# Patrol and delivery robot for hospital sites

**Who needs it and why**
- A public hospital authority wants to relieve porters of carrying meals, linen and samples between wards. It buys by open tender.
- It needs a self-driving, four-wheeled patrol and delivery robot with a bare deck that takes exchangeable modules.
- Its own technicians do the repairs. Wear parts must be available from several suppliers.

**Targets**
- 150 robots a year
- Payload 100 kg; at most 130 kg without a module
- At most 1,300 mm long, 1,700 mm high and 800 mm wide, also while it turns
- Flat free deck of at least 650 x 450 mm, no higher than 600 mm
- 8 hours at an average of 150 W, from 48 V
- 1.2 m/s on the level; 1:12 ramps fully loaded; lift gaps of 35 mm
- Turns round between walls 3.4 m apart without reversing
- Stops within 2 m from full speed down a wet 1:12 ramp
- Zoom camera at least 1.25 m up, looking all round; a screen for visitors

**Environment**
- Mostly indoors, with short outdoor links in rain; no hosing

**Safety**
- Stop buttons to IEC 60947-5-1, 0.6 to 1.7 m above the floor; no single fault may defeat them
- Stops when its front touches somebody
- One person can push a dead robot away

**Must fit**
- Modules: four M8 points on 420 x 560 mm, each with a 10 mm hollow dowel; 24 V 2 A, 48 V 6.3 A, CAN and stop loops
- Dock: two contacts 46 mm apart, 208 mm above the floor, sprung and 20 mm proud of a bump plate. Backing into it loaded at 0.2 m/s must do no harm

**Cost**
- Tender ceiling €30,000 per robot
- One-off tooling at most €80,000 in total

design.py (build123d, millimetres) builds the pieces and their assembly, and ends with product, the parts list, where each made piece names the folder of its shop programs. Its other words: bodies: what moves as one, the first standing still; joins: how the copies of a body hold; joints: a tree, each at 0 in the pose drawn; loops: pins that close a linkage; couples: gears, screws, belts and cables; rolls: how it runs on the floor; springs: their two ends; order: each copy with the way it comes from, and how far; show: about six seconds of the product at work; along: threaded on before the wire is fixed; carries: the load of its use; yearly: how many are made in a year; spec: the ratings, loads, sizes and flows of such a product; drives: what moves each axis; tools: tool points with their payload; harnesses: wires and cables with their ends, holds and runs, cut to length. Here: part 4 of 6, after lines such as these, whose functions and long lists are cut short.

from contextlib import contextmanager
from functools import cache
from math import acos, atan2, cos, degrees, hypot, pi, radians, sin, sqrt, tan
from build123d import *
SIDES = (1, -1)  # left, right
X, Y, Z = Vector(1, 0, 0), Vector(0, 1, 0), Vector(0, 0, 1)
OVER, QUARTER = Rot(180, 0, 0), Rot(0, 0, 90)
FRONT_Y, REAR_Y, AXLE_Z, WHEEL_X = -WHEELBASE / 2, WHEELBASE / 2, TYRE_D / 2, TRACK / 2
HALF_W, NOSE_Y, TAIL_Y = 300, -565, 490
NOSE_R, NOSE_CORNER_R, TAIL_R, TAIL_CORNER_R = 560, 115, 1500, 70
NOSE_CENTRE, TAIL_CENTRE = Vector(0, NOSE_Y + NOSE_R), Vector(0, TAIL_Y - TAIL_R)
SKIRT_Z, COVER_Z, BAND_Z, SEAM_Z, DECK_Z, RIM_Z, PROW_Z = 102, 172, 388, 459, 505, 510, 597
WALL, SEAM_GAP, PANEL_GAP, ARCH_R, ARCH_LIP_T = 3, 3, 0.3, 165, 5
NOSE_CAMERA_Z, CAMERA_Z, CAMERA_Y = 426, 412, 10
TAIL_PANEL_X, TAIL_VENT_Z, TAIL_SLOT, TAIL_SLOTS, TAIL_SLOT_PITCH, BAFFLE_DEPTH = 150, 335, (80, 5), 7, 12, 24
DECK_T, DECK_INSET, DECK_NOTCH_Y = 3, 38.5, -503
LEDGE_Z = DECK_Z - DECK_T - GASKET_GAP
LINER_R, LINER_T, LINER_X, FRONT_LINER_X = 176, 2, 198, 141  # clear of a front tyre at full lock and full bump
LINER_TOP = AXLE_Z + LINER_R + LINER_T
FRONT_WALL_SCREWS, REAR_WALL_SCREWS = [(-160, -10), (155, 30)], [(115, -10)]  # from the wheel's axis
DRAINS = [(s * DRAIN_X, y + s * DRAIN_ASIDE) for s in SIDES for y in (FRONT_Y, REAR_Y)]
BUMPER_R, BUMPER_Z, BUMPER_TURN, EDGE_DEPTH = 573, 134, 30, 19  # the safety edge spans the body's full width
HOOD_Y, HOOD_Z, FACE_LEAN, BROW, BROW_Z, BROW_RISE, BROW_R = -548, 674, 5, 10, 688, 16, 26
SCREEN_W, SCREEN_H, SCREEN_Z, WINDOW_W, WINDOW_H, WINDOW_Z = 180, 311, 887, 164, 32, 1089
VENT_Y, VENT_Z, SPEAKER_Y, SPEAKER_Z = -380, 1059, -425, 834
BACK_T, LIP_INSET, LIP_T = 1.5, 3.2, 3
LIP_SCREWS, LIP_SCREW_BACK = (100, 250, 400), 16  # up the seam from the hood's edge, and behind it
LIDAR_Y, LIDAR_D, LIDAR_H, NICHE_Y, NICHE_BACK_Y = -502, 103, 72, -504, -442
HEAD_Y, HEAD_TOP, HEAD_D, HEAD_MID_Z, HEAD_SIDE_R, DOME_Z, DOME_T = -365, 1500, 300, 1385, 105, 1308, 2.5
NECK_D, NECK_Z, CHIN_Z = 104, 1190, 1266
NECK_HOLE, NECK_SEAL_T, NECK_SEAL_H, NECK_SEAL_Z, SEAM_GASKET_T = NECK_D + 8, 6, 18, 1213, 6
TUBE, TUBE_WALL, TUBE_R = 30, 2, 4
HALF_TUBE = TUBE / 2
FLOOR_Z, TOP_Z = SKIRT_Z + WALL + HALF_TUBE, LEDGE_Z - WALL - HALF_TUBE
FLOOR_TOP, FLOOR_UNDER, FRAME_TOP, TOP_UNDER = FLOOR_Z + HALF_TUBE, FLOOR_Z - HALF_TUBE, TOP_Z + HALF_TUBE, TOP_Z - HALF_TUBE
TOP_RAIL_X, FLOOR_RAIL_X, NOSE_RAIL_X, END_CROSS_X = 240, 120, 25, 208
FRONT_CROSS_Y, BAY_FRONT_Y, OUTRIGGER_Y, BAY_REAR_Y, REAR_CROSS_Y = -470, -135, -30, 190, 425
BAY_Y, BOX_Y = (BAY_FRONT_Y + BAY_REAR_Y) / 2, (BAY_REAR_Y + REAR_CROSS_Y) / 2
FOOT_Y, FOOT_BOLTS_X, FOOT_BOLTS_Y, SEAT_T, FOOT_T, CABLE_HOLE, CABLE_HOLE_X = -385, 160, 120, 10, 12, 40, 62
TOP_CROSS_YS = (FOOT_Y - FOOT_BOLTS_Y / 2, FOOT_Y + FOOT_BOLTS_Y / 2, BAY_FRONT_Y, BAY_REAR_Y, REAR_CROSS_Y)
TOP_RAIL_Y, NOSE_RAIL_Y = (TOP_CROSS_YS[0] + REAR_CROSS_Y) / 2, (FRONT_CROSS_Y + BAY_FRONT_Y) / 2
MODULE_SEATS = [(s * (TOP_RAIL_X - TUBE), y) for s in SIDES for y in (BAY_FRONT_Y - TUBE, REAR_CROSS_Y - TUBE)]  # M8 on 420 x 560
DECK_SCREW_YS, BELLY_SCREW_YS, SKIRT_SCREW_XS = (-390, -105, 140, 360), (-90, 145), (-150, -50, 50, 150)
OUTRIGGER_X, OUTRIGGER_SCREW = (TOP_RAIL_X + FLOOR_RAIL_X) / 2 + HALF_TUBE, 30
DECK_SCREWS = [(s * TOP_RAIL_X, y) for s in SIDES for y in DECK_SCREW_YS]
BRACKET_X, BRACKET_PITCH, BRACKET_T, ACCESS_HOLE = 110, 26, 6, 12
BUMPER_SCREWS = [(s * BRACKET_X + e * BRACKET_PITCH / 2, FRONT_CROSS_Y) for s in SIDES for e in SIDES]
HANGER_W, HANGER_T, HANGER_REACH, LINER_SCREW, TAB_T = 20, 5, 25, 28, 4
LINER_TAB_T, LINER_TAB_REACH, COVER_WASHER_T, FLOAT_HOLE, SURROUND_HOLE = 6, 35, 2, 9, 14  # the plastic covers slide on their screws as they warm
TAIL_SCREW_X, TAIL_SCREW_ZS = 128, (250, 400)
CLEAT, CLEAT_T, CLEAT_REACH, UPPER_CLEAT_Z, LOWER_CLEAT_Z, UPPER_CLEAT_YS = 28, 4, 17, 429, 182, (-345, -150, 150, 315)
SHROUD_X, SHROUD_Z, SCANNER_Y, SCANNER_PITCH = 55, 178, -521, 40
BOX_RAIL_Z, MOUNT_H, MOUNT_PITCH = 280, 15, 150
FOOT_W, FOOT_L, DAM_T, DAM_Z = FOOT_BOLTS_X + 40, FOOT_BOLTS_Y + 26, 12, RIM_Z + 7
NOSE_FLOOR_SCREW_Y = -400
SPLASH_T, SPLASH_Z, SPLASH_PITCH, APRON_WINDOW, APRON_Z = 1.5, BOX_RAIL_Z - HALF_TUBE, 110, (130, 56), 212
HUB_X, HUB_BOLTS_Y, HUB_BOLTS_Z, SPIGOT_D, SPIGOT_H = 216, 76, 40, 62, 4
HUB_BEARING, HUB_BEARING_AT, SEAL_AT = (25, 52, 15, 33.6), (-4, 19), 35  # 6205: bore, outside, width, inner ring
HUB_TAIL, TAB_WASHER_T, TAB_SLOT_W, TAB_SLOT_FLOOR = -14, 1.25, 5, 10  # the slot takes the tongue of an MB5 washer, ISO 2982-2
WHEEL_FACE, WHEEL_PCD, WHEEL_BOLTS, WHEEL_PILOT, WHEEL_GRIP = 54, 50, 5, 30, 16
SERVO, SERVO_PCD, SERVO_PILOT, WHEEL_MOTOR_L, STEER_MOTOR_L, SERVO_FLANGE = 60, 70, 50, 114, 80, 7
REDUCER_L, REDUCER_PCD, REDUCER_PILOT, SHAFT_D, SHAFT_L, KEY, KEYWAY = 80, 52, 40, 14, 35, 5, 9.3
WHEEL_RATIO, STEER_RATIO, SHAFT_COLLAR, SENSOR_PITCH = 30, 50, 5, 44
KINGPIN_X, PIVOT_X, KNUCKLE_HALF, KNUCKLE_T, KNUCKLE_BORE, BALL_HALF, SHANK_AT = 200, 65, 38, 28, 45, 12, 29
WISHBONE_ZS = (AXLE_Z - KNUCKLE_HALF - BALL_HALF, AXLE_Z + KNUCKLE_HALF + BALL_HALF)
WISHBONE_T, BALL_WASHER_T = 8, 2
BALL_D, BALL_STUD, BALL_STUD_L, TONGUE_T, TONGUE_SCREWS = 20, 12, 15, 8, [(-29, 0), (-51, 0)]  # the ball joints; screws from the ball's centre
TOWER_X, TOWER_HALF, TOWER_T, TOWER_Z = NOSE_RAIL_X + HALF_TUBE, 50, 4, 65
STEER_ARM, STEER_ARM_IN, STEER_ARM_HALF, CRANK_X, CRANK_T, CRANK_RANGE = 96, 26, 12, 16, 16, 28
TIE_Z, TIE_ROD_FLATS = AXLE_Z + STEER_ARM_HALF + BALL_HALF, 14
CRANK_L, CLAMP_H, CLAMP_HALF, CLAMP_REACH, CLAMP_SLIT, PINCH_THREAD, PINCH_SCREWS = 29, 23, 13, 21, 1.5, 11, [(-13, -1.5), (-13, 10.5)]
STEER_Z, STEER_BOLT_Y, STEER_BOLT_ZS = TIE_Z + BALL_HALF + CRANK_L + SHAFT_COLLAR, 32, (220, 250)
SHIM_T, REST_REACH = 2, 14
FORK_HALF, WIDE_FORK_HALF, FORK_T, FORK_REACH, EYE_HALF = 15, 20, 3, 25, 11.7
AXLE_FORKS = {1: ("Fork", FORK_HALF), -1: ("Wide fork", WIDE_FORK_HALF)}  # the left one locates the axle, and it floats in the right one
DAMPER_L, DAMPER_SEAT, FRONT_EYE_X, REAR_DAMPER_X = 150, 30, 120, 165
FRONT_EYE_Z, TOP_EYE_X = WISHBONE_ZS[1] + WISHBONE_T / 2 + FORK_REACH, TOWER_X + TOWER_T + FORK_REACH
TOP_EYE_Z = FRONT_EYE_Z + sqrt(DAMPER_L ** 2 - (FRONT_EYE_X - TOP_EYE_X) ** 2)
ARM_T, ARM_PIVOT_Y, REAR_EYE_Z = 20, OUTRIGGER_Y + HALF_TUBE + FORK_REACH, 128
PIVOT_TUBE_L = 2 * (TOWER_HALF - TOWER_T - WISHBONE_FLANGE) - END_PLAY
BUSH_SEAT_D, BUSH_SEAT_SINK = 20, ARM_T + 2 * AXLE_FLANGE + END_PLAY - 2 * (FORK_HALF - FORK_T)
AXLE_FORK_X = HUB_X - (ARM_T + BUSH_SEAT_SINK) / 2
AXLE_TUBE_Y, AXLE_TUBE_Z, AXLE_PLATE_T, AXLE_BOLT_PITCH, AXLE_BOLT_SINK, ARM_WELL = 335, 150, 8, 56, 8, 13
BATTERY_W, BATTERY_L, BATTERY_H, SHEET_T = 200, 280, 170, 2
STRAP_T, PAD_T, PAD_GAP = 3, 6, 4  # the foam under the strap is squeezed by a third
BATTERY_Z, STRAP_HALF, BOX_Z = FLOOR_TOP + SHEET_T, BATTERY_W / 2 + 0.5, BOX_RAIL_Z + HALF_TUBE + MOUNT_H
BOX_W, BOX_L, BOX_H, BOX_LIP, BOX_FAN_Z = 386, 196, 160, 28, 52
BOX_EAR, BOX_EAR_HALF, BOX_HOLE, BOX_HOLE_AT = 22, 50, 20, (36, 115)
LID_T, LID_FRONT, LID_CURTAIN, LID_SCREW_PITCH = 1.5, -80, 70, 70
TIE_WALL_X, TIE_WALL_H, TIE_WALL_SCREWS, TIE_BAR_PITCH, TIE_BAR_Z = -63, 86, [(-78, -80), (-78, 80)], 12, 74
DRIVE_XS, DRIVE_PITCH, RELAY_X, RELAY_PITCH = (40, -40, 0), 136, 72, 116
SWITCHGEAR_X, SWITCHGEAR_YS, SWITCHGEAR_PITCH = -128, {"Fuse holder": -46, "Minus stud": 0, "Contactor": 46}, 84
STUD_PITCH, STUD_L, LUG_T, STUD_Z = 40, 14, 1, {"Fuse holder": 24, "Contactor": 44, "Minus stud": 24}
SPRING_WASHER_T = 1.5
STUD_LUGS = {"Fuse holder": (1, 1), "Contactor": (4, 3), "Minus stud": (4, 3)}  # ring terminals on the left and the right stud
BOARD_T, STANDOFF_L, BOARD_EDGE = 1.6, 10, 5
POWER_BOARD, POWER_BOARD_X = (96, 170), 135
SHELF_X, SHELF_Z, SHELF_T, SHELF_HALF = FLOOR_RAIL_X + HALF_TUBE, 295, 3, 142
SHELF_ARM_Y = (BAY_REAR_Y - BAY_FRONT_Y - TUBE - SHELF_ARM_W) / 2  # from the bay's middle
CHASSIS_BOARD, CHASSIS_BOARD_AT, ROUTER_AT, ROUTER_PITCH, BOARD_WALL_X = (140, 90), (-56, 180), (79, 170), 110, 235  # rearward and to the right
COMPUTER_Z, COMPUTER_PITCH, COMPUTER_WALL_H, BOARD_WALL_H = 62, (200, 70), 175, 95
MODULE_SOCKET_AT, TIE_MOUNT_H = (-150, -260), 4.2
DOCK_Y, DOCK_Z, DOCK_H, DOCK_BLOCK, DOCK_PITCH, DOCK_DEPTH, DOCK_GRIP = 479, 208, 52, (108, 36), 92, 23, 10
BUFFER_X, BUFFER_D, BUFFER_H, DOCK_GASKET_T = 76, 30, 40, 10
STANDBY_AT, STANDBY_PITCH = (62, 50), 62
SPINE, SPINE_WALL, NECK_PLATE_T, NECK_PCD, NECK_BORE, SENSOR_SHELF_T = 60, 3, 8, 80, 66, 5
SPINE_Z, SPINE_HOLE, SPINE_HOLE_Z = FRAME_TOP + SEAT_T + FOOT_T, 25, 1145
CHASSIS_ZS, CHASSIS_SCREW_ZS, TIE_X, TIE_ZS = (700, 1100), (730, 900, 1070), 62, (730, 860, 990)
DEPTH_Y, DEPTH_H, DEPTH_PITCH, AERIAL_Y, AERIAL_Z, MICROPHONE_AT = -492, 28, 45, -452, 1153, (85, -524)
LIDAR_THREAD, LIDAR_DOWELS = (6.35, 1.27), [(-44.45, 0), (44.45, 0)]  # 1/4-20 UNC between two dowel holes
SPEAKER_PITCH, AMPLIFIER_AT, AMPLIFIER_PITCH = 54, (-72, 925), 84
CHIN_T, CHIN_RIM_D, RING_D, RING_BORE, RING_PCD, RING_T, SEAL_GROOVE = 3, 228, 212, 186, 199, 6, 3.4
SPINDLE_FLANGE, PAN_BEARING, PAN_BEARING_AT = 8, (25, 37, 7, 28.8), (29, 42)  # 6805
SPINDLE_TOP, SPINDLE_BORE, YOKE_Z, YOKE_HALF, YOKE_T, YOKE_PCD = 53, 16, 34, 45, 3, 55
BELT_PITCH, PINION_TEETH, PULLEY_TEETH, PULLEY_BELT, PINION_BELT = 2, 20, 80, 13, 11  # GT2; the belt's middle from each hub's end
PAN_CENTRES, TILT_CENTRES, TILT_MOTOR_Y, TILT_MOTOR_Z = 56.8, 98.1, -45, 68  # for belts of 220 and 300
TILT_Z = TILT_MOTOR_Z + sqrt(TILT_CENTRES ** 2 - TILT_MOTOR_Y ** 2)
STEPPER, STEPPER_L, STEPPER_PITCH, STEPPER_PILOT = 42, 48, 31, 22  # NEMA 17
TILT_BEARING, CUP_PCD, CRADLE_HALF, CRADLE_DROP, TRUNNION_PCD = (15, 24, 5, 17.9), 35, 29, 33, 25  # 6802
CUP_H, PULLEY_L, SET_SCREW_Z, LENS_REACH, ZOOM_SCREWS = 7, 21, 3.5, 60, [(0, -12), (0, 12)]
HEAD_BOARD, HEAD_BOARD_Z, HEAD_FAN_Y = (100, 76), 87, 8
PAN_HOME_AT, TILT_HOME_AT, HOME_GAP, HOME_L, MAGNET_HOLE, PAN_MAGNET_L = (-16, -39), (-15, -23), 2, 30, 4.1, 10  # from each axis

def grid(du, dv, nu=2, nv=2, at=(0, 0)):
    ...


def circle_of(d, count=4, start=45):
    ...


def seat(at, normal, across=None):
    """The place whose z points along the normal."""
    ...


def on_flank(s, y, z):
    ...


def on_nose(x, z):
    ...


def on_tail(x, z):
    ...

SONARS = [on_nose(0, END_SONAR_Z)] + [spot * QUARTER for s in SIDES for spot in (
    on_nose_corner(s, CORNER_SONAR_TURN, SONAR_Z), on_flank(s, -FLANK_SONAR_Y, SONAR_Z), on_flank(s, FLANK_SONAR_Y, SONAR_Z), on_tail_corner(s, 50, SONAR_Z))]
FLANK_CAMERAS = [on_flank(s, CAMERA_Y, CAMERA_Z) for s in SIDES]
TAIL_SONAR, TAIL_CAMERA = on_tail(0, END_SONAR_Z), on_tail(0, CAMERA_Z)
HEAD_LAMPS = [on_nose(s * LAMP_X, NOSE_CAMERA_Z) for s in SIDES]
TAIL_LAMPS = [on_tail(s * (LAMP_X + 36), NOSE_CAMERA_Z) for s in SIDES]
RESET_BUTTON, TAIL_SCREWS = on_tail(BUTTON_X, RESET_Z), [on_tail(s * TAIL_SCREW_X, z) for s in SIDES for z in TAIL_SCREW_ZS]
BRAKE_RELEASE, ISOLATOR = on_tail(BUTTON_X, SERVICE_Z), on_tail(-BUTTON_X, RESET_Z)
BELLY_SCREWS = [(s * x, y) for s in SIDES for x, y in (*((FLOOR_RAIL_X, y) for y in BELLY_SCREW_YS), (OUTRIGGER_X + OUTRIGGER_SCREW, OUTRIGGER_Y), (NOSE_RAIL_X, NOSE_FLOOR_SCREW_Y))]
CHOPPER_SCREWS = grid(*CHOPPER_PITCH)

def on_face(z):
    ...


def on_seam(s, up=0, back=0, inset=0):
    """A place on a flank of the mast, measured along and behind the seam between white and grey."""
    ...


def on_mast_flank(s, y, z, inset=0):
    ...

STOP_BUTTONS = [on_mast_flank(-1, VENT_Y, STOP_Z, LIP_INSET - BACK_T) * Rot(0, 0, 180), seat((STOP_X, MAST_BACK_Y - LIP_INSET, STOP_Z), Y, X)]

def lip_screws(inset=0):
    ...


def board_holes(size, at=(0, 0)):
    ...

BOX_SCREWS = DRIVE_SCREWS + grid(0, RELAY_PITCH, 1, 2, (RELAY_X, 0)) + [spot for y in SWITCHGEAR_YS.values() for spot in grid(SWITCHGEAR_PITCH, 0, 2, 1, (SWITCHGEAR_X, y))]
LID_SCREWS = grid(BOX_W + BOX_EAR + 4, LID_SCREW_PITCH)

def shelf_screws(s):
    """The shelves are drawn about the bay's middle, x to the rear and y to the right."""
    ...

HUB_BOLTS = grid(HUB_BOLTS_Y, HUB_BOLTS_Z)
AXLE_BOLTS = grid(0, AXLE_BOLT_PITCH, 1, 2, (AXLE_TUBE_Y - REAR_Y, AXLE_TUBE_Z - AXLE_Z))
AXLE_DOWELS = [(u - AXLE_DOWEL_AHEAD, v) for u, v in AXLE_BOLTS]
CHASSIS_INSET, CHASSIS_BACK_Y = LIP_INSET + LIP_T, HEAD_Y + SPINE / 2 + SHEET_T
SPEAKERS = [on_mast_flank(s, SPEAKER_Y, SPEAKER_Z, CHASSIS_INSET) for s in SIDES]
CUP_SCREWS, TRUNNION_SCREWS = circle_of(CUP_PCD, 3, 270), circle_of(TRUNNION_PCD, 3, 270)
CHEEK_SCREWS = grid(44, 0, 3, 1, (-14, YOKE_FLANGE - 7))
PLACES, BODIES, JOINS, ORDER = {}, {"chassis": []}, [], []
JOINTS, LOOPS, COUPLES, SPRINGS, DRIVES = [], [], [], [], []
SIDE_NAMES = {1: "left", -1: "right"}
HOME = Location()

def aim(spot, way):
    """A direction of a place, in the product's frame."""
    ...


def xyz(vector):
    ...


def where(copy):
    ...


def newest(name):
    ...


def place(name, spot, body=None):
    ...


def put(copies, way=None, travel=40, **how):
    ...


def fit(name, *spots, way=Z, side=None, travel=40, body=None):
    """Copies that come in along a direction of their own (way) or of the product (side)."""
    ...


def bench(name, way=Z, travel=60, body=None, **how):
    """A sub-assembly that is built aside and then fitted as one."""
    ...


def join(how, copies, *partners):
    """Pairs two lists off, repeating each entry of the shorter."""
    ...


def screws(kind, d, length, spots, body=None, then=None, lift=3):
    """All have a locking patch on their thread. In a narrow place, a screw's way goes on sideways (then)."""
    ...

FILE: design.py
def on(frame, spots, z=0, turn=HOME):
    return [frame * Pos(u, v, z) * turn for u, v in spots]


def clinch(name, spots, sheet):
    join("press", fit(name, *spots, way=-Z if name == "Standoff" else Z, travel=12), sheet)


def rivet_nuts(tube, top=(), under=()):
    frame = where(tube)
    join("crimp", fit("Rivet nut", *on(frame, [(x, 0) for x in top], HALF_TUBE), *on(frame, [(x, 0) for x in under], -HALF_TUBE, OVER), travel=20), [tube])


def pivot_screw(middle, length, body=None, then=()):
    put([place(f"Shoulder screw 10x{length}", middle * Pos(0, 0, length / 2), body)], path=[xyz(move) for move in (aim(middle, Z) * (length + 30), *then)])
    fit("Washer M8", middle * OVER * Pos(0, 0, length / 2), travel=16, body=body)
    fit("Lock nut M8", middle * OVER * Pos(0, 0, length / 2 + 1.6), travel=16, body=body)


def bearing(name, spot, way, inner_body, outer_body, housing):
    inner, outer = put([place(f"{name} inner ring", spot, inner_body), place(f"{name} outer ring", spot, outer_body)], aim(spot, way))
    join("press", [outer], housing)
    return inner


def joint(name, kind, parent, child, at, axis, **more):
    JOINTS.append({"name": name, "type": kind, "on": parent, "moves": child, "at": xyz(at), "axis": xyz(axis), **more})


def hung(at, outward, up):
    return seat(at, up, outward.cross(up))


def weld_frame():
    """MIG fillet welds, in a jig."""
    def tubes(name, spots, turn=HOME, side=Z):
        return fit(name, *(Pos(spot) * turn for spot in spots), side=side)

    crosses = tubes("Floor cross tube", [(0, y, FLOOR_Z) for y in (BAY_FRONT_Y, BAY_REAR_Y)])
    rails = tubes("Floor rail", [(s * FLOOR_RAIL_X, BAY_Y, FLOOR_Z) for s in SIDES], QUARTER)
    outriggers = fit("Outrigger", *(seat((s * OUTRIGGER_X, OUTRIGGER_Y, FLOOR_Z), Z, s * X) for s in SIDES))
    nose_rails = tubes("Nose rail", [(s * NOSE_RAIL_X, NOSE_RAIL_Y, FLOOR_Z) for s in SIDES], QUARTER)
    front = tubes("Front cross tube", [(0, FRONT_CROSS_Y, FLOOR_Z)])
    join("weld", fit("Sensor bridge", Pos(0, FRONT_Y, FLOOR_TOP)), nose_rails)
    standing, middle = Rot(0, 90, 0), (FLOOR_Z + TOP_Z) / 2
    uprights = tubes("Upright", [(s * FLOOR_RAIL_X, y, middle) for y in (BAY_FRONT_Y, BAY_REAR_Y) for s in SIDES], standing)
    box_rails = tubes("Box rail", [(s * FLOOR_RAIL_X, BOX_Y, BOX_RAIL_Z) for s in SIDES], QUARTER, Y)
    uprights += tubes("Upright", [(s * FLOOR_RAIL_X, REAR_CROSS_Y, middle) for s in SIDES], standing, Y)
    rear = tubes("Rear cross tube", [(0, REAR_CROSS_Y, FLOOR_Z)], side=Y)
    towers = fit("Tower", *(seat((s * TOWER_X, FRONT_Y, TOWER_Z), Z, -s * Y) for s in SIDES), way=Y)
    tops = tubes("Top cross tube", [(0, y, TOP_Z) for y in TOP_CROSS_YS[1:]])
    top_rails = tubes("Top rail", [(s * TOP_RAIL_X, TOP_RAIL_Y, TOP_Z) for s in SIDES], QUARTER)
    tops = tubes("Top cross tube", [(0, TOP_CROSS_YS[0], TOP_Z)]) + tops
    join("weld", rails, crosses[:1], crosses[1:], outriggers)
    join("weld", nose_rails, crosses[:1], front, towers)
    join("weld", uprights, crosses + rear, tops[2:])
    join("weld", box_rails, uprights[2:4], uprights[4:])
    join("weld", towers, tops[1:2])
    join("weld", tops, top_rails[:1], top_rails[1:])
    join("weld", fit("Fork", *(seat((s * (TOWER_X + TOWER_T), FRONT_Y, TOP_EYE_Z), s * X, Y) for s in SIDES), travel=50), towers)
    join("weld", fit("Steering rest", *(seat((s * TOWER_X, FRONT_Y, STEER_Z - TOWER_T), Z, s * X) for s in SIDES), side=Y, travel=80), towers)
    for s, outrigger in zip(SIDES, outriggers):
        join("weld", fit(AXLE_FORKS[s][0], seat((s * AXLE_FORK_X, OUTRIGGER_Y + HALF_TUBE, FLOOR_Z), Y, X)), [outrigger])
    join("weld", fit("Damper post", *(seat((s * (FLOOR_RAIL_X + HALF_TUBE), BAY_REAR_Y, REAR_EYE_Z + DAMPER_L), s * X) for s in SIDES)), uprights[2:4])
    join("weld", fit("Battery tray", Pos(0, BAY_Y, FLOOR_TOP), travel=380), rails)
    join("weld", fit("Mast seat", Pos(0, FOOT_Y, FRAME_TOP)), tops[:2])
    join("weld", fit("Module seat", *on(HOME, MODULE_SEATS, TOP_Z - 8)), top_rails, [tops[2], tops[4]] * 2)
    join("weld", fit("Socket tab", Pos(*MODULE_SOCKET_AT, TOP_UNDER), way=-Z), tops[1:2])
    flank, nose = TOP_RAIL_X + HALF_TUBE, FRONT_CROSS_Y - HALF_TUBE
    upper = UPPER_CLEAT_Z - HANGER_T
    for spots, members in (([hung((s * flank, y, upper), s * X, Z) for s in SIDES for y in UPPER_CLEAT_YS], top_rails),
                           ([hung((s * flank, OUTRIGGER_Y, LOWER_CLEAT_Z), s * X, -Z) for s in SIDES], outriggers),
                           ([hung((s * x, nose, z), -Y, -Z) for s in SIDES for x, z in ((NOSE_HANGER_X, LOWER_CLEAT_Z), (SHROUD_X, SHROUD_Z))], front)):
        join("weld", fit("Cover hanger", *spots, way=Y), members)
    join("weld", fit("Tail hanger", *(seat((0, 0, z), s * Z, s * X) for s in SIDES for z in TAIL_SCREW_ZS), side=Y), uprights[4:])
    join("weld", fit("Dock bracket", Pos(0, 0, DOCK_Z), side=Y, travel=80), uprights[4:])
    join("weld", fit("Shelf arm", *(seat((0, BAY_Y - e * SHELF_ARM_Y, SHELF_Z), Z, s * X) for e in SIDES for s in SIDES), way=X), uprights[:4])
    for x, y, (u, v), turn, members in ((FRONT_LINER_X, FRONT_Y, FRONT_WALL_SCREWS[0], HOME, front), (FRONT_LINER_X, FRONT_Y, FRONT_WALL_SCREWS[1], HOME, uprights[:2]),
                                        (LINER_X, REAR_Y, REAR_WALL_SCREWS[0], OVER, rear)):
        join("weld", fit("Liner tab", *(Pos(s * (x - LINER_TAB_T / 2), y + u, AXLE_Z + v) * turn for s in SIDES), way=Y), members)
    join("weld", fit("Liner hanger", *(hung((s * flank, y, LINER_TOP), s * X, Z) for s in SIDES for y in (FRONT_Y, REAR_Y)), way=Y), top_rails)
    for k in (0, 1):
        rivet_nuts(top_rails[k], [y - TOP_RAIL_Y for y in DECK_SCREW_YS])
        rivet_nuts(rails[k], [0], [y - BAY_Y for y in BELLY_SCREW_YS])
        rivet_nuts(outriggers[k], under=[OUTRIGGER_SCREW])
        rivet_nuts(nose_rails[k], under=[NOSE_FLOOR_SCREW_Y - NOSE_RAIL_Y])
        rivet_nuts(box_rails[k], [s * MOUNT_PITCH / 2 for s in SIDES], [s * SPLASH_PITCH / 2 for s in SIDES])
    rivet_nuts(front[0], under=SKIRT_SCREW_XS)
    rivet_nuts(rear[0], under=SKIRT_SCREW_XS)


def hub_frame(s, y):
    return seat((s * HUB_X, y, AXLE_Z), s * X)


def fit_hub(s, y, carrier, wheel, plate):
    frame = hub_frame(s, y)
    with bench(f"{wheel} hub", s * X):
        housing = fit("Hub housing", frame)
        rings = [bearing("Hub", frame * Pos(0, 0, HUB_BEARING_AT[0]), -Z, wheel, carrier, housing)]
        fit("Bearing spacer", frame * Pos(0, 0, HUB_BEARING_AT[0] + HUB_BEARING[2]), body=wheel)
        rings.append(bearing("Hub", frame * Pos(0, 0, HUB_BEARING_AT[1]), Z, wheel, carrier, housing))
        join("press", fit("Lip seal", frame * Pos(0, 0, SEAL_AT)), housing)
        join("press", rings, fit("Hub shaft", frame, travel=70, body=wheel))
        ring_face = frame * Pos(0, 0, HUB_BEARING_AT[0]) * OVER
        fit("Tab washer", ring_face, body=wheel)
        fit("Locknut", ring_face * Pos(0, 0, TAB_WASHER_T), body=wheel)
    screws("Cap", 8, 5 * round((plate + 13) / 5), on(frame, HUB_BOLTS, -plate, OVER))
    joint(wheel, "hinge", carrier, wheel, (s * WHEEL_X, y, AXLE_Z), X)


def fit_gearmotor(kind, frame, ratio, axis, fixed, driven, screw_length):
    """Reducer and servo behind a plate; gives the motor's two parts."""
    rotor_body, motor_frame = f"{driven} rotor", frame * Pos(0, 0, -REDUCER_L)
    with bench(f"{driven} gearmotor", aim(frame, -Z)):
        _, sun, carrier = put([place(f"{kind} reducer", frame), place(f"{kind} sun", frame, rotor_body), place(f"{kind} carrier", frame, driven)], Z)
        motor = put([place(f"{kind} motor", motor_frame), place(f"{kind} rotor", motor_frame, rotor_body)], aim(frame, -Z))
        screws("Cap", 5, 16, on(motor_frame, circle_of(SERVO_PCD), -SERVO_FLANGE, OVER))
    screws("Cap", 5, screw_length, on(frame, circle_of(REDUCER_PCD), {"Wheel": ARM_T - ARM_WELL, "Steering": TOWER_T}[kind]))
    joint(rotor_body, "hinge", fixed, rotor_body, motor_frame.position, axis)
    COUPLES.append({"follows": rotor_body, "drive": driven, "ratio": ratio, "between": [sun, carrier], "unit": True})
    return motor


def fit_damper(end, name, link, low, high, pin, side):
    frame = seat(low, high - low, pin)
    rod_body = f"{name} rod"
    parts = [place(f"{end} damper", frame, name), place(f"{end} damper rod", frame * Pos(0, 0, DAMPER_L) * OVER, rod_body),
             place(f"{end} damper spring", frame * Pos(0, 0, DAMPER_SEAT), name)]
    put([*parts, place(f"{end} damper sleeve", seat(low, pin), link), place(f"{end} damper sleeve", seat(high, pin), "chassis")], side, 60)
    joint(name, "hinge", link, name, low, pin)
    joint(rod_body, "slide", name, rod_body, (low + high) / 2, aim(frame, Z))
    LOOPS.append({"between": [rod_body, "chassis"], "at": xyz(high), "axis": xyz(pin)})
    SPRINGS.append({"copy": parts[2], "from": [name, xyz(low + aim(frame, Z) * DAMPER_SEAT)], "to": [rod_body, xyz(high - aim(frame, Z) * DAMPER_SEAT)]})


def fit_rod_end(frame, ball_body):
    with bench(f"rod end {len(PLACES.get('Rod end', [])) + 1}", aim(frame, X), 25):
        put([place("Rod end", frame), place("Rod end ball", frame, ball_body)], Z)
        fit("Thin nut M10", frame * seat((-SHANK_AT, 0, 0), X), way=-Z, travel=30)


def fit_rear_axle():
    arm_x = HUB_X - ARM_T
    with bench("rear axle", -Z, 300, "rear axle"):
        beam = fit("Axle tube", Pos(0, AXLE_TUBE_Y, AXLE_TUBE_Z))
        join("weld", fit("Axle end plate", *(seat((s * arm_x, AXLE_TUBE_Y, AXLE_TUBE_Z), s * X, Y) for s in SIDES)), beam)
        for s, side in SIDE_NAMES.items():
            frame, wheel, eye = hub_frame(s, REAR_Y), f"{side} rear wheel", Vector(s * REAR_DAMPER_X, BAY_REAR_Y, REAR_EYE_Z)
            with bench(f"{side} trailing arm", s * X):
                arm = fit(f"{side.capitalize()} trailing arm", frame)
                join("press", fit("Axle bush", *(seat((s * x, ARM_PIVOT_Y, FLOOR_Z), s * e * X) for x, e in ((HUB_X - BUSH_SEAT_SINK, 1), (arm_x, -1)))), arm)
                join("press", fit("Axle dowel", *on(frame, [(s * u, v) for u, v in AXLE_DOWELS], -ARM_T - AXLE_PLATE_T), way=-Z), arm)
                motor = fit_gearmotor("Wheel", frame * Pos(0, 0, -ARM_T), WHEEL_RATIO, X, "rear axle", wheel, 16)
                fit_hub(s, REAR_Y, "rear axle", wheel, ARM_T)
                join("glue", [newest("Wheel carrier")], [newest("Hub shaft")])  # retaining compound, so that the key doesn't hammer
                fit("Damper spacer", seat((s * arm_x, eye.Y, eye.Z), -s * X))
                fit_damper("Rear", f"{side} rear damper", "rear axle", eye, eye + Z * DAMPER_L, X, -s * X)
                screws("Cap", 10, 60, [seat(eye - s * X * EYE_HALF, -s * X)])
            screws("Cap", 8, 20, on(frame, [(s * u, v) for u, v in AXLE_BOLTS], -AXLE_BOLT_SINK))
            DRIVES.append({"joint": wheel, "by": motor, "rated": 34, "peak": 64, "speed": 600, "brake": True})
    for s in SIDES:
        pivot_screw(seat((s * AXLE_FORK_X, ARM_PIVOT_Y, FLOOR_Z), s * X), 2 * AXLE_FORKS[s][1])
        screws("Cap", 10, 40, [seat((s * (REAR_DAMPER_X + EYE_HALF), BAY_REAR_Y, REAR_EYE_Z + DAMPER_L), s * X)])
    joint("rear suspension", "hinge", "chassis", "rear axle", (0, ARM_PIVOT_Y, FLOOR_Z), X, range=[-4, 6])


def fit_steering():
    frame = Pos(0, FRONT_Y, STEER_Z) * Rot(0, 180, 0)
    sensor = Pos(0, FRONT_Y, FLOOR_TOP + TAB_T)
    fit("Steering sensor", sensor)
    screws("Button", 4, 6, on(sensor, grid(0, SENSOR_PITCH, 1, 2), SHEET_T))
    bolts = [seat((s * (TOWER_X - SHIM_T), FRONT_Y + e * STEER_BOLT_Y, z), s * X) for s in SIDES for e in SIDES for z in STEER_BOLT_ZS]
    with bench("steering unit", Z, 380):
        bracket = fit("Steering bracket", Pos(0, FRONT_Y, STEER_Z - TOWER_T))
        join("crimp", fit("Rivet nut", *bolts, travel=20), bracket)
        motor = fit_gearmotor("Steering", frame, STEER_RATIO, Z, "chassis", "steering", 12)
        crank, shaft = frame * Pos(0, 0, SHAFT_COLLAR + CRANK_L - CRANK_T), [newest("Steering carrier")]
        join("clamp", fit("Steering crank", crank, body="steering"), shaft)
        screws("Cap", 6, 22, [crank * seat((x, -CLAMP_HALF, z), -Y) for x, z in PINCH_SCREWS], "steering")
        join("glue", fit("Magnet bolt", frame * Pos(0, 0, SHAFT_L - 0.5), body="steering"), shaft)  # thread locker; its head bears on the shaft's end, clear of the crank
        for s, side in SIDE_NAMES.items():
            inner, outer = (Vector(s * x, FRONT_Y + STEER_ARM, TIE_Z) for x in (CRANK_X, KINGPIN_X - STEER_ARM_IN))
            fit("Washer M10", seat(inner + Z * BALL_HALF, -Z), travel=20, body="steering")
            with bench(f"{side} tie rod", -Z, 30, f"{side} tie rod"):
                fit("Tie rod", seat((inner + outer) / 2, X))
                fit_rod_end(seat(inner, Z, -s * X), "steering")
                fit_rod_end(seat(outer, Z, s * X), f"{side} knuckle")
            screws("Button", 10, 40, [seat(inner - Z * (BALL_HALF - BALL_WASHER_T), -Z)], "steering")
            joint(f"{side} tie rod", "ball", "steering", f"{side} tie rod", inner, Z)
            LOOPS.append({"between": [f"{side} tie rod", f"{side} knuckle"], "at": xyz(outer), "axis": xyz(Z), "type": "ball"})
    fit("Steering shim", *(Pos(s * (TOWER_X - SHIM_T / 2), FRONT_Y, STEER_Z) for s in SIDES), travel=300)
    screws("Button", 6, 16, [spot * Pos(0, 0, SHIM_T + TOWER_T) for spot in bolts])
    joint("steering", "hinge", "chassis", "steering", frame.position, Z, range=[-CRANK_RANGE, CRANK_RANGE])
    DRIVES.append({"joint": "steering", "by": motor, "rated": 29, "peak": 64, "speed": 45, "brake": False})


def fit_front_corner(s):
    side = SIDE_NAMES[s]
    knuckle, lower, upper = (f"{side} {link}" for link in ("knuckle", "lower wishbone", "upper wishbone"))
    for link, z in zip((lower, upper), WISHBONE_ZS):
        pivot = Vector(s * PIVOT_X, FRONT_Y, z)
        with bench(link, s * X, 60, link):
            plate = fit("Wishbone plate", seat(pivot, Z, s * X))
            tube = fit("Pivot tube", seat(pivot, Y), side=-s * X)
            join("weld", plate, tube)
            if link == upper:
                join("weld", plate, fit("Fork", seat((s * FRONT_EYE_X, FRONT_Y, z + WISHBONE_T / 2), Z, Y)))
            join("press", fit("Wishbone bush", *(seat(pivot + e * Y * PIVOT_TUBE_L / 2, e * Y) for e in SIDES)), tube)
        pivot_screw(seat(pivot, Y if link == upper else -Y), 2 * TOWER_HALF, then=(Y * 90, Z * 340) if link == upper else ())  # the upper one through the battery bay
    low, high = Vector(s * FRONT_EYE_X, FRONT_Y, FRONT_EYE_Z), Vector(s * TOP_EYE_X, FRONT_Y, TOP_EYE_Z)
    fit_damper("Front", f"{side} front damper", upper, low, high, Y, s * X)
    pivot_screw(seat(low, -Y), 2 * FORK_HALF, upper)
    pivot_screw(seat(high, -Y), 2 * FORK_HALF)
    balls = [Vector(s * KINGPIN_X, FRONT_Y, z) for z in WISHBONE_ZS]
    frames, eye = [seat(ball, way, s * X) for ball, way in zip(balls, (-Z, Z))], Pos(s * (KINGPIN_X - STEER_ARM_IN), FRONT_Y + STEER_ARM, TIE_Z)
    with bench(knuckle, s * X, 80, knuckle):
        fit("Knuckle", seat((s * KINGPIN_X, FRONT_Y, AXLE_Z), s * Z, s * X))
        for frame, link in zip(frames, (lower, upper)):
            put([place("Ball joint", frame, link), place("Ball stud", frame)], aim(frame, Z))
        fit_hub(s, FRONT_Y, knuckle, f"{side} front wheel", KNUCKLE_T)
    for frame, link in zip(frames, (lower, upper)):
        screws("Button", 8, 16, on(frame, TONGUE_SCREWS, WISHBONE_T / 2 + TONGUE_T), link)
    fit("Washer M10", eye * Pos(0, 0, -BALL_HALF), side=s * X, body=knuckle)
    screws("Button", 10, 40, [eye * Pos(0, 0, BALL_HALF - BALL_WASHER_T)], knuckle)
    joint(f"{side} front suspension", "hinge", "chassis", lower, (s * PIVOT_X, FRONT_Y, WISHBONE_ZS[0]), -s * Y, range=[-10, 10])
    joint(upper, "hinge", "chassis", upper, (s * PIVOT_X, FRONT_Y, WISHBONE_ZS[1]), -s * Y)
    joint(f"{side} kingpin", "ball", lower, knuckle, balls[0], Z)
    LOOPS.append({"between": [upper, knuckle], "at": xyz(balls[1]), "axis": xyz(Z), "type": "ball"})


def fit_board(name, frame, size):
    fit(name, frame, travel=30)
    screws("Button", 3, 6, on(frame, board_holes(size), BOARD_T))


def fit_power():
    battery, box = Pos(0, BAY_Y, BATTERY_Z), Pos(0, BOX_Y, BOX_Z)
    fit("Battery", battery, travel=380)
    with bench("battery strap", Z, 380):
        join("glue", fit("Battery strap", battery), fit("Battery pad", battery * Pos(0, 0, BATTERY_H + PAD_GAP), way=-Z))
    screws("Cap", 6, 16, on(battery, grid(2 * FLOOR_RAIL_X, 0, 2, 1), STRAP_T))
    mounts, floor, fan_wall = grid(2 * FLOOR_RAIL_X, MOUNT_PITCH), box * Pos(0, 0, SHEET_T), box * seat((BOX_W / 2, 0, BOX_FAN_Z), X)
    standby, standby_screws = box * seat((BOX_W / 2, *STANDBY_AT), X), grid(0, STANDBY_PITCH, 1, 2)
    fit("Rubber mount", *on(box, mounts, -MOUNT_H))
    with bench("drive box", Z, 220):
        tray = fit("Drive box", box)
        clinch("Clinch nut M4", on(box, BOX_SCREWS + TIE_WALL_SCREWS, 0, OVER) + on(box, LID_SCREWS, BOX_H - SHEET_T, OVER)
               + on(fan_wall, grid(50, 50), -SHEET_T, OVER) + on(standby, standby_screws, -SHEET_T, OVER), tray)
        clinch("Standoff", on(box, board_holes(POWER_BOARD, (POWER_BOARD_X, 0))), tray)
        join("snap", fit("Box grommet", box * seat((BOX_W / 2, *BOX_HOLE_AT), X), travel=15), tray)
        fit("Box fan", fan_wall)
        fit("Fan guard", fan_wall * Pos(0, 0, 15))
        screws("Button", 4, 22, on(fan_wall, grid(50, 50), 16.5))
        fit("Servo drive", *(floor * Pos(x, 0) * Rot(0, 0, 0 if x else 180) for x in DRIVE_XS), travel=90)
        fit("Safety relay", floor * Pos(RELAY_X, 0), travel=90)
        for name, y in SWITCHGEAR_YS.items():
            fit(name, floor * Pos(SWITCHGEAR_X, y), travel=90)
        fit("Tie wall", floor, travel=90)
        screws("Button", 4, 8, on(floor, BOX_SCREWS, SHEET_T) + on(floor, TIE_WALL_SCREWS, WALL))
    screws("Button", 6, 10, on(floor, mounts))
    fit_board("Power board", box * Pos(POWER_BOARD_X, 0, STANDOFF_L), POWER_BOARD)
    fit("Standby battery", standby)
    screws("Button", 4, 8, on(standby, standby_screws, SHEET_T))
    fit("Module socket", Pos(*MODULE_SOCKET_AT, TOP_UNDER), travel=60)
    fit("Panel nut", Pos(*MODULE_SOCKET_AT, TOP_UNDER - TAB_T) * OVER, travel=20)


def close_drive_box():
    """Each stud gets a lock nut, whose spring washer keeps the lugs pressed as they settle, and a cap; then the lid goes on."""
    stacks = [where(f"{name}-1") * Pos(s * STUD_PITCH / 2, 0, STUD_Z[name] + count * LUG_T) for name, counts in STUD_LUGS.items() for s, count in zip(SIDES, counts)]
    faces = [spot * Pos(0, 0, SPRING_WASHER_T) for spot in stacks]
    join("press", fit("Terminal nut", *faces, travel=20), fit("Stud cap", *faces, travel=20))
    lid = Pos(0, BOX_Y, BOX_Z + BOX_H)
    fit("Box lid", lid, travel=120)
    screws("Button", 4, 8, on(lid, LID_SCREWS, LID_T))


def fit_computers():
    """Beside the battery and under the hatch, so that every plug and screw is in sight once the deck is off."""
    bay = Pos(0, BAY_Y, SHELF_Z) * QUARTER
    wall, router = bay * seat((0, -SHELF_X - SHELF_T, COMPUTER_Z), -Y), grid(ROUTER_PITCH, 0, 2, 1, ROUTER_AT)
    with bench("computer shelf", Z, 220):
        sheet = fit("Computer shelf", bay)
        clinch("Clinch nut M4", on(wall, grid(*COMPUTER_PITCH), -SHELF_T, OVER), sheet)
        fit("Computer", wall, travel=80)
        screws("Button", 4, 8, on(wall, grid(*COMPUTER_PITCH), SHEET_T))
    with bench("board shelf", path=[[0, 0, 25], [20, 0, 0], [0, 0, 200]]):
        sheet = fit("Board shelf", bay)
        clinch("Clinch nut M4", on(bay, router, 0, OVER), sheet)
        clinch("Standoff", on(bay, board_holes(CHASSIS_BOARD, CHASSIS_BOARD_AT)), sheet)
    screws("Button", 5, 10, on(bay, shelf_screws(1) + shelf_screws(-1), SHELF_T))
    fit_board("Chassis board", bay * Pos(*CHASSIS_BOARD_AT, STANDOFF_L), CHASSIS_BOARD)
    fit("Router", bay * Pos(*ROUTER_AT, SHELF_T), travel=220)
    screws("Button", 4, 8, on(bay, router, SHELF_T + SHEET_T))


def fit_scanner():
    with bench("scanner", path=[[0, 0, 40], [0, -100, 0]]):
        fit("Scanner shroud", Pos(0, 0, SHROUD_Z))
        fit("Flat scanner", Pos(0, SCANNER_Y, SHROUD_Z), way=-Z)
        screws("Button", 3, 6, on(HOME, grid(SCANNER_PITCH, SCANNER_PITCH, at=(0, SCANNER_Y)), SHROUD_Z + SHEET_T))
    screws("Button", 5, 8, on(HOME, grid(2 * SHROUD_X, 0, 2, 1, (0, FRONT_CROSS_Y - HALF_TUBE - HANGER_REACH)), SHROUD_Z + SHEET_T))


def cover_screws(length, spots):
    """M5, each with a wide washer on the plastic."""
    fit("Cover washer", *spots, travel=10)
    screws("Button", 5, length, [spot * Pos(0, 0, COVER_WASHER_T) for spot in spots])


def fit_splash_pan():
    roof = Pos(0, BOX_Y, SPLASH_Z)
    with bench("splash pan", -Z, 200):
        pan = fit("Splash pan", roof)
        clinch("Clinch nut M4", on(roof, CHOPPER_SCREWS, -SPLASH_T, OVER), pan)
    screws("Button", 6, 12, on(roof, grid(2 * FLOOR_RAIL_X, SPLASH_PITCH), -SPLASH_T, OVER))
    join("glue", fit("Cable apron", seat((0, REAR_CROSS_Y - HALF_TUBE - 1, APRON_Z), Y)), pan)
    fit("Brake chopper", roof)
    screws("Button", 4, 8, on(roof, CHOPPER_SCREWS, SHEET_T))


def fit_liners():
    for s, side in SIDE_NAMES.items():
        for name, end, x, y, holes in (("Front wheel liner", "Front", FRONT_LINER_X, FRONT_Y, FRONT_WALL_SCREWS), ("Wheel liner", "Rear", LINER_X, REAR_Y, REAR_WALL_SCREWS)):
            with bench(f"{side} {end.lower()} wheel house", s * X, 170):
                join("glue", fit(name, seat((0, y, AXLE_Z), Z, s * X)), fit(f"{end} liner wall", Pos(s * (x + WALL / 2), y, AXLE_Z), way=-Z))
                join("glue", fit("Arch lip", seat((s * (HALF_W - WALL - 1 - ARCH_LIP_T / 2), y, AXLE_Z), Z, X * y), way=-Z), [newest(name)])
            cover_screws(10, [seat((s * (TOP_RAIL_X + HALF_TUBE + LINER_SCREW), y, AXLE_Z + LINER_R - 0.15), -Z), *(seat((s * (x + WALL), y + u, AXLE_Z + v), s * X) for u, v in holes)])
        apron = fit("Wheel apron", Pos(s * (FRONT_LINER_X + WALL + SHEET_T / 2), FRONT_Y, AXLE_Z), way=-Z, travel=120)
        join("glue", apron, [newest("Front liner wall")])


def fit_underside():
    fit("Belly plate", HOME, way=-Z, travel=100)
    screws("Button", 6, 16, on(HOME, BELLY_SCREWS, FLOOR_UNDER - SHEET_T, OVER))
    for name, y in (("Front skirt", FRONT_CROSS_Y), ("Rear skirt", REAR_CROSS_Y)):
        fit(name, HOME, way=-Z, travel=100)
        spots = on(HOME, [(x, y) for x in SKIRT_SCREW_XS], SKIRT_Z, OVER)
        fit("Skirt sleeve", *spots)
        screws("Button", 6, 16, [spot * Pos(0, 0, 1) for spot in spots])
    middle = Pos(0, NOSE_CENTRE.Y - BUMPER_R, BUMPER_Z)
    with bench("bumper", -Y, 130):
        beam = fit("Bumper beam", middle)
        join("weld", fit("Bumper bracket", *(seat((s * BRACKET_X, FRONT_CROSS_Y, FLOOR_TOP + BRACKET_T / 2), s * Z, s * X) for s in SIDES), side=Y), beam)
        ends = [Pos(NOSE_CENTRE) * Rot(0, 0, s * BUMPER_TURN) * seat((0, -BUMPER_R, BUMPER_Z), s * X) for s in SIDES]
        join("press", fit("Tube plug", *ends), beam)
        join("glue", fit("Safety edge", middle, side=-Y), beam)
    screws("Cap", 6, 10, on(HOME, BUMPER_SCREWS, FLOOR_TOP - TUBE_WALL, OVER))


def bond_cleats(spots, cover):
    join("glue", fit("Cover cleat", *(spot * Pos(0, 0, -WALL - 0.15) * Rot(-90, 0, 0) for spot in spots), way=Y, travel=20), cover)


def fit_through(name, spots, nut_name, grip=WALL):
    fit(name, *spots)
    fit(nut_name, *(spot * Pos(0, 0, -grip) * OVER for spot in spots), travel=30)

def fit_covers():
    inset, reach = WALL + CLEAT_REACH, HALF_TUBE + HANGER_REACH
    flanks = [(y, UPPER_CLEAT_Z) for y in UPPER_CLEAT_YS] + [(OUTRIGGER_Y, LOWER_CLEAT_Z)]
    with bench("body shell", Z, 360):
        shell = fit("Body shell", HOME)
        carrier = fit("Band carrier", HOME, travel=100)
        join("glue", carrier, shell, fit("Nose band", HOME, travel=100))
        join("glue", fit("Head lamp", *HEAD_LAMPS, way=-Z), carrier)
        for side, lamp in zip(("Left", "Right"), TAIL_LAMPS):
            carrier = fit(f"{side} lamp carrier", HOME, travel=100)
            join("glue", carrier, shell, fit(f"{side} tail lens", HOME, travel=100), fit("Tail lamp", lamp, way=-Z))
        bond_cleats([on_flank(s, y, UPPER_CLEAT_Z + CLEAT_T) * Rot(0, 0, 180) for s in SIDES for y in UPPER_CLEAT_YS]
                    + [spot for s in SIDES for spot in (on_flank(s, OUTRIGGER_Y, LOWER_CLEAT_Z), on_nose(s * NOSE_HANGER_X * NOSE_R / (NOSE_R - inset), LOWER_CLEAT_Z))], shell)
        join("glue", shell, fit("Tail strip", *(on_tail(s * TAIL_PANEL_X, 0) * Pos(0, 0, -WALL) for s in SIDES), way=-Z, travel=20), fit("Shell seal", HOME))
        join("glue", fit("Sonar", *SONARS, way=-Z, travel=20), shell)
        fit_through("Nose camera", [on_nose(0, NOSE_CAMERA_Z)], "Camera nut", WALL + SHEET_T + 0.25)
        fit_through("Fisheye camera", FLANK_CAMERAS, "Camera nut")
    cover_screws(12, [Pos(s * (TOP_RAIL_X + reach), y, z + CLEAT_T) for s in SIDES for y, z in flanks]
                 + [Pos(s * NOSE_HANGER_X, FRONT_CROSS_Y - reach, LOWER_CLEAT_Z + CLEAT_T) for s in SIDES])
    dock = seat((0, DOCK_Y, DOCK_Z), Y)
    fit("Charging contacts", dock)
    screws("Cap", 4, 16, on(dock, grid(DOCK_PITCH, 0, 2, 1), DOCK_GRIP))
    fit("Tail buffer", *on(dock, grid(2 * BUFFER_X, 0, 2, 1)))
    join("glue", fit("Dock gasket", dock, travel=50), ["Dock bracket-1"])
    with bench("tail panel", Y, 80):
        panel = fit("Tail panel", HOME)
        join("glue", panel, fit("Vent baffle", HOME, side=-Y), fit("Tail seal", HOME))
        join("glue", fit("Sonar", TAIL_SONAR, way=-Z, travel=20), panel)
        fit_through("Fisheye camera", [TAIL_CAMERA], "Camera nut", WALL + 0.05)
        fit_through("Brake release", [BRAKE_RELEASE], "Panel nut", WALL + 0.05)
        fit_through("Reset button", [RESET_BUTTON], "Panel nut", WALL + 0.05)
        fit("Isolator key", ISOLATOR)
        fit("Isolator", ISOLATOR, way=-Z, travel=20)
    cover_screws(10, TAIL_SCREWS)


def fit_surround():
    with bench("surround", Z, 220):
        join("glue", fit("Surround", HOME), fit("Drain tube", *on(HOME, DRAINS, LEDGE_Z), way=-Z))
    join("glue", fit("Hatch dam", Pos(0, FOOT_Y - FOOT_L / 2)), ["Surround-1"])


def fit_pulley(name, frame, shaft, body=None, travel=50):
    """The set screw's tip bears on the shaft, this far from the axis."""
    pulley_copy, length = fit(name, frame, way=Z if name != "Tilt pulley" else -Z, travel=travel, body=body)[0], 5
    screws("Set", 3, length, [frame * seat((shaft + length, 0, SET_SCREW_Z), X)], body)
    return pulley_copy


def fit_stepper(axis_name, frame, pinion_at, axis):
    rotor_body = f"{axis_name} rotor"
    motor = put([place("Stepper", frame), place("Stepper rotor", frame, rotor_body)], aim(frame, -Z), 28)
    screws("Button", 3, 8, on(frame, grid(STEPPER_PITCH, STEPPER_PITCH), YOKE_T))
    joint(rotor_body, "hinge", "yoke", rotor_body, frame.position, axis)
    DRIVES.append({"joint": axis_name, "by": motor, "rated": 0.8, "peak": 1, "speed": 60, "brake": False})
    return fit_pulley("Pinion", frame * Pos(0, 0, pinion_at), 2, rotor_body, 25)


def fit_home_switch(sheet, to_magnet):
    """A nut on each side of the sheet sets its gap."""
    fit("Home switch", sheet * Pos(0, 0, HOME_GAP - to_magnet), travel=HOME_L)
    fit("Thin nut M5", sheet * Pos(0, 0, YOKE_T), sheet * OVER, travel=22)


def clear_of_neck(spot):
    return 2 * Vector(spot.position.X, spot.position.Y - HEAD_Y)


def fit_head():
    neck = Pos(0, HEAD_Y, CHIN_Z)
    tilt, inner = neck * Pos(0, 0, TILT_Z), YOKE_HALF - YOKE_T
    pan_belt_z, tilt_belt_x = SPINDLE_FLANGE + PULLEY_BELT, YOKE_HALF + CUP_H + PULLEY_L - PULLEY_BELT
    fit("Neck", Pos(0, HEAD_Y, NECK_Z))
    screws("Cap", 5, 20, on(Pos(0, HEAD_Y), circle_of(NECK_PCD, start=0), NECK_Z - NECK_PLATE_T, OVER), then=clear_of_neck, lift=60)
    join("glue", fit("Neck seal", Pos(0, HEAD_Y, NECK_SEAL_Z), travel=80), ["Neck-1"])
    fit("Chin", neck)
    top = neck * Pos(0, 0, SPINDLE_TOP)
    with bench("spindle"):
        spindle = fit("Spindle", neck)
        join("glue", fit("Pan magnet", neck * Pos(*PAN_HOME_AT, CHIN_T)), spindle)
        pan_pulley = fit_pulley("Pan pulley", neck * Pos(0, 0, SPINDLE_FLANGE), PAN_BEARING[0] / 2)
        join("glue", put([place("Slip ring", top), place("Slip ring rotor", top, "yoke")], Z)[:1], spindle)
    screws("Cap", 5, 20, on(neck, circle_of(NECK_PCD), SPINDLE_FLANGE))
    with bench("yoke", Z, 60, "yoke"):
        fit("Yoke", neck * Pos(0, 0, YOKE_Z))
        board, fan_seat = neck * seat((-inner, 0, HEAD_BOARD_Z), -X), neck * seat((-inner, HEAD_FAN_Y, HEAD_BOARD_Z), X)
        with bench("yoke cheek", -X):
            plate = fit("Yoke cheek", neck * Pos(-YOKE_HALF, 0, YOKE_Z))
            clinch("Standoff", on(board, board_holes(HEAD_BOARD)), plate)
        screws("Button", 3, 6, [neck * seat((-YOKE_HALF, y, YOKE_Z + z), -X) for y, z in CHEEK_SCREWS])
        with bench("pan hub", -Z, 30):
            hub = fit("Pan hub", neck * Pos(0, 0, PAN_BEARING_AT[0]))
            lower, upper = (neck * Pos(0, 0, z) for z in PAN_BEARING_AT)  # the inner rings are a push fit, between pulley and circlip
            bearing("Pan", lower, -Z, "chassis", "yoke", hub)
            fit("Pan spacer", lower * Pos(0, 0, PAN_BEARING[2]), body="chassis")
            bearing("Pan", upper, Z, "chassis", "yoke", hub)
        screws("Button", 3, 8, on(neck, circle_of(YOKE_PCD), YOKE_Z + YOKE_T))
        fit("Head fan", fan_seat, travel=20)
        screws("Button", 3, 10, on(fan_seat, grid(24, 24), 7))
        fit_home_switch(neck * Pos(*PAN_HOME_AT, YOKE_Z), YOKE_Z - CHIN_T - PAN_MAGNET_L)
        fit_home_switch(tilt * seat((-inner, *TILT_HOME_AT), -X), inner - CRADLE_HALF)
        pan_pinion = fit_stepper("pan", neck * seat((0, PAN_CENTRES, YOKE_Z + YOKE_T), -Z, -X), YOKE_Z + YOKE_T - pan_belt_z - PINION_BELT, Z)
        tilt_pinion = fit_stepper("tilt", neck * seat((inner, TILT_MOTOR_Y, TILT_MOTOR_Z), X, -Y), tilt_belt_x - inner - PINION_BELT, -X)
    fit("Spindle circlip", neck * Pos(0, 0, PAN_BEARING_AT[1] + PAN_BEARING[2]), travel=20)
    with bench("camera", Z, 70, "camera"):
        join("glue", fit("Cradle", tilt), fit("Tilt magnet", tilt * seat((YOKE_T - CRADLE_HALF, *TILT_HOME_AT), -X)))
        trunnions = fit("Trunnion", *(tilt * seat((s * CRADLE_HALF, 0, 0), s * X) for s in SIDES))
        screws("Button", 3, 6, [spot for copy in trunnions for spot in on(where(copy), TRUNNION_SCREWS, 3)])
        fit("Zoom camera", tilt, travel=60)
        screws("Button", 3, 8, on(tilt, ZOOM_SCREWS, -CRADLE_DROP, OVER))
    for s in SIDES:
        cheek = tilt * seat((s * YOKE_HALF, 0, 0), s * X)
        with bench(f"{SIDE_NAMES[s]} bearing cup", s * X, 40, "yoke"):
            bearing("Tilt", cheek * Pos(0, 0, CUP_H - TILT_BEARING[2]), Z, "camera", "yoke", fit("Bearing cup", cheek))
        screws("Button", 3, 10, on(cheek, CUP_SCREWS, CUP_H), "yoke")
    fit("Trunnion circlip", tilt * seat((-YOKE_HALF - CUP_H, 0, 0), -X), travel=25, body="camera")
    tilt_pulley = fit_pulley("Tilt pulley", tilt * seat((tilt_belt_x + PULLEY_BELT, 0, 0), -X, Z), TILT_BEARING[0] / 2, "camera", 25)
    # Both belts are endless; the pan belt is laid slack round its pulley before the yoke goes on
    pan_belt = put([place("Pan belt", neck * seat((0, 0, pan_belt_z), Z, Y), "yoke")], in_place="wound")
    tilt_belt = put([place("Tilt belt", tilt * seat((tilt_belt_x, 0, 0), X, Vector(0, TILT_MOTOR_Y, TILT_MOTOR_Z - TILT_Z)), "yoke")], in_place="wound")
    fit("Head board", board * Pos(0, 0, STANDOFF_L), travel=30, body="yoke")
    screws("Button", 3, 6, on(board, board_holes(HEAD_BOARD), STANDOFF_L + BOARD_T), "yoke")
    joint("pan", "hinge", "chassis", "yoke", top.position, Z, range=[-170, 170])
    joint("tilt", "hinge", "yoke", "camera", tilt.position, -X, range=[-20, 60])
    COUPLES.append({"follows": "pan rotor", "drive": "pan", "between": [pan_pinion, pan_pulley], "belt": pan_belt[0], "planet": True})
    COUPLES.append({"follows": "tilt rotor", "drive": "tilt", "between": [tilt_pinion, tilt_pulley], "belt": tilt_belt[0]})


def fit_mast():
    foot, shelf_z = Pos(0, FOOT_Y, FRAME_TOP + SEAT_T), WINDOW_Z - DEPTH_H / 2
    amplifier = seat((AMPLIFIER_AT[0], CHASSIS_BACK_Y - SHEET_T, AMPLIFIER_AT[1]), -Y)
    with bench("mast", Z, 120):
        base = fit("Mast foot", foot)
        spine = fit("Spine", Pos(0, HEAD_Y, SPINE_Z))
        shelf = fit("Lidar shelf", Pos(0, 0, PROW_Z), side=-Y)
        join("weld", spine, base, shelf, fit("Camera shelf", Pos(0, 0, shelf_z), side=-Y), fit("Aerial shelf", Pos(0, 0, AERIAL_Z), side=-Y), fit("Neck plate", Pos(0, HEAD_Y, NECK_Z)))  # TIG
        join("weld", shelf, fit("Lidar niche", Pos(0, 0, PROW_Z)))
        join("crimp", fit("Rivet nut", *(seat((0, HEAD_Y + SPINE / 2, z), Y) for z in CHASSIS_SCREW_ZS), travel=20), spine)
        join("snap", fit("Spine grommet", seat((-SPINE / 2, HEAD_Y, SPINE_HOLE_Z), -X), travel=15), spine)
        fit_head()
        with bench("mast chassis", Y, 200):
            sheet = fit("Mast chassis", HOME)
            clinch("Clinch nut M4", [spot * OVER for spot in lip_screws(CHASSIS_INSET + SHEET_T)] + on(amplifier, grid(0, AMPLIFIER_PITCH, 1, 2), -SHEET_T, OVER), sheet)
            fit("Amplifier", amplifier)
            screws("Button", 4, 8, on(amplifier, grid(0, AMPLIFIER_PITCH, 1, 2), SHEET_T))
            fit("Speaker", *(spot * Pos(0, 0, -SHEET_T) for spot in SPEAKERS), way=-Z, travel=20)
            screws("Button", 3, 8, [hole for spot in SPEAKERS for hole in on(spot, grid(SPEAKER_PITCH, SPEAKER_PITCH))])
        screws("Button", 6, 16, [seat((0, CHASSIS_BACK_Y, z), Y) for z in CHASSIS_SCREW_ZS])
        join("press", fit("Lidar dowel", *on(Pos(0, LIDAR_Y), LIDAR_DOWELS, PROW_Z - SENSOR_SHELF_T), travel=15), shelf)
        fit("Lidar", Pos(0, LIDAR_Y, PROW_Z), travel=90)
        fit("Lidar screw", Pos(0, LIDAR_Y, PROW_Z - SENSOR_SHELF_T) * OVER, travel=25)
        fit("Depth camera", Pos(0, DEPTH_Y, shelf_z), side=-Y)
        screws("Button", 4, 10, on(Pos(0, DEPTH_Y), grid(DEPTH_PITCH, 0, 2, 1), shelf_z - SENSOR_SHELF_T, OVER))
        join("glue", fit("Aerial", Pos(0, AERIAL_Y, AERIAL_Z) * QUARTER), ["Aerial shelf-1"])
        join("glue", fit("Cable collar", *on(foot, grid(2 * CABLE_HOLE_X, 0, 2, 1), FOOT_T), travel=20), base)
    screws("Cap", 8, 20, on(foot, grid(FOOT_BOLTS_X, FOOT_BOLTS_Y), FOOT_T))


def fit_mast_covers():
    with bench("mast front", -Y, 220):
        front = fit("Mast front", HOME)
        join("glue", fit("Mast lip", *(on_seam(s, LIP_SCREWS[1], LIP_SCREW_BACK, LIP_INSET + LIP_T / 2) * (HOME if s > 0 else OVER) for s in SIDES), side=Y), front)
        floor, display = fit("Hood floor", Pos(0, 0, HOOD_Z), side=Y), fit("Display", on_face(SCREEN_Z), way=-Z)
        join("glue", front, floor, display, fit("Depth window", on_face(WINDOW_Z)))
        join("glue", fit("Screen glass", on_face(SCREEN_Z)), display)
        join("glue", fit("Microphone", Pos(*MICROPHONE_AT, HOOD_Z), travel=10), floor)
    with bench("mast back", Y, 230):
        back, cap = fit("Mast back", HOME), fit("Mast cap", HOME)
        join("glue", back, cap, fit("Mast gasket", HOME, side=-Y, travel=220), fit("Vent membrane", *(on_mast_flank(s, VENT_Y, VENT_Z, LIP_INSET) for s in SIDES), way=-Z))
        join("glue", cap, fit("Seam gasket", *(seat((0, HEAD_Y, 0), Z, s * X) for s in SIDES), side=-Y))
        fit("Stop button", *STOP_BUTTONS)
        fit("Contact block", *STOP_BUTTONS, way=-Z, travel=20)
    screws("Button", 4, 10, lip_screws(LIP_INSET - BACK_T))
    mouth = Pos(0, HEAD_Y, DOME_Z)
    fit("Dome seal", mouth * Pos(0, 0, 1.5 - SEAL_GROOVE), travel=170)
    with bench("dome", Z, 170):
        join("glue", fit("Dome", mouth), fit("Dome ring", mouth, way=-Z))
    screws("Cap", 4, 8, on(mouth, circle_of(RING_PCD), -RING_T - CHIN_T, OVER), then=clear_of_neck, lift=16)


def fit_deck_and_wheels():
    join("glue", fit("Deck pad", *(Pos(0, y, FRAME_TOP) for y in (BAY_FRONT_Y, BAY_REAR_Y))), ["Top cross tube-2", "Top cross tube-3"])
    fit("Deck spacer", *on(HOME, DECK_SCREWS, FRAME_TOP), travel=10)
    over_the_tail, under = [[0, 0, 15], [0, 300, 0]], Pos(0, 0, DECK_Z - DECK_T)
    with bench("deck", path=over_the_tail):
        deck = fit("Deck", Pos(0, 0, DECK_Z))
        join("glue", deck, fit("Deck gasket", under, way=-Z), fit("Socket gasket", under * Pos(MODULE_SOCKET_AT), way=-Z), fit("Mast boot", Pos(0, 0, DECK_Z)))
    fit("Deck screw", *on(HOME, DECK_SCREWS, DECK_Z))
    fit("Seat plug", *on(HOME, MODULE_SEATS, DECK_Z))
    fit("Bridging cap", Pos(*MODULE_SOCKET_AT, DECK_Z))
    for s, y in WHEELS.values():
        middle = seat((s * WHEEL_X, y, AXLE_Z), s * X)
        wheel = f"{SIDE_NAMES[s]} {'front' if y < 0 else 'rear'} wheel"
        put([place("Rim", middle, wheel), place("Tyre", middle, wheel)], s * X, 100)
        screws("Cap", 8, 25, on(hub_frame(s, y), circle_of(WHEEL_PCD, WHEEL_BOLTS, 90), WHEEL_FACE + WHEEL_GRIP), wheel)


SCREW_STANDARDS = {"Cap": "ISO4762", "Button": "ISO7380", "Set": "ISO4026"}
WHEELS = {f"{SIDE_NAMES[s]} {end} wheel": (s, y) for end, y in (("front", FRONT_Y), ("rear", REAR_Y)) for s in SIDES}
NOSE_HANGER_X = sqrt((NOSE_R - WALL - CLEAT_REACH) ** 2 - (NOSE_CENTRE.Y - FRONT_CROSS_Y + HALF_TUBE + HANGER_REACH) ** 2)
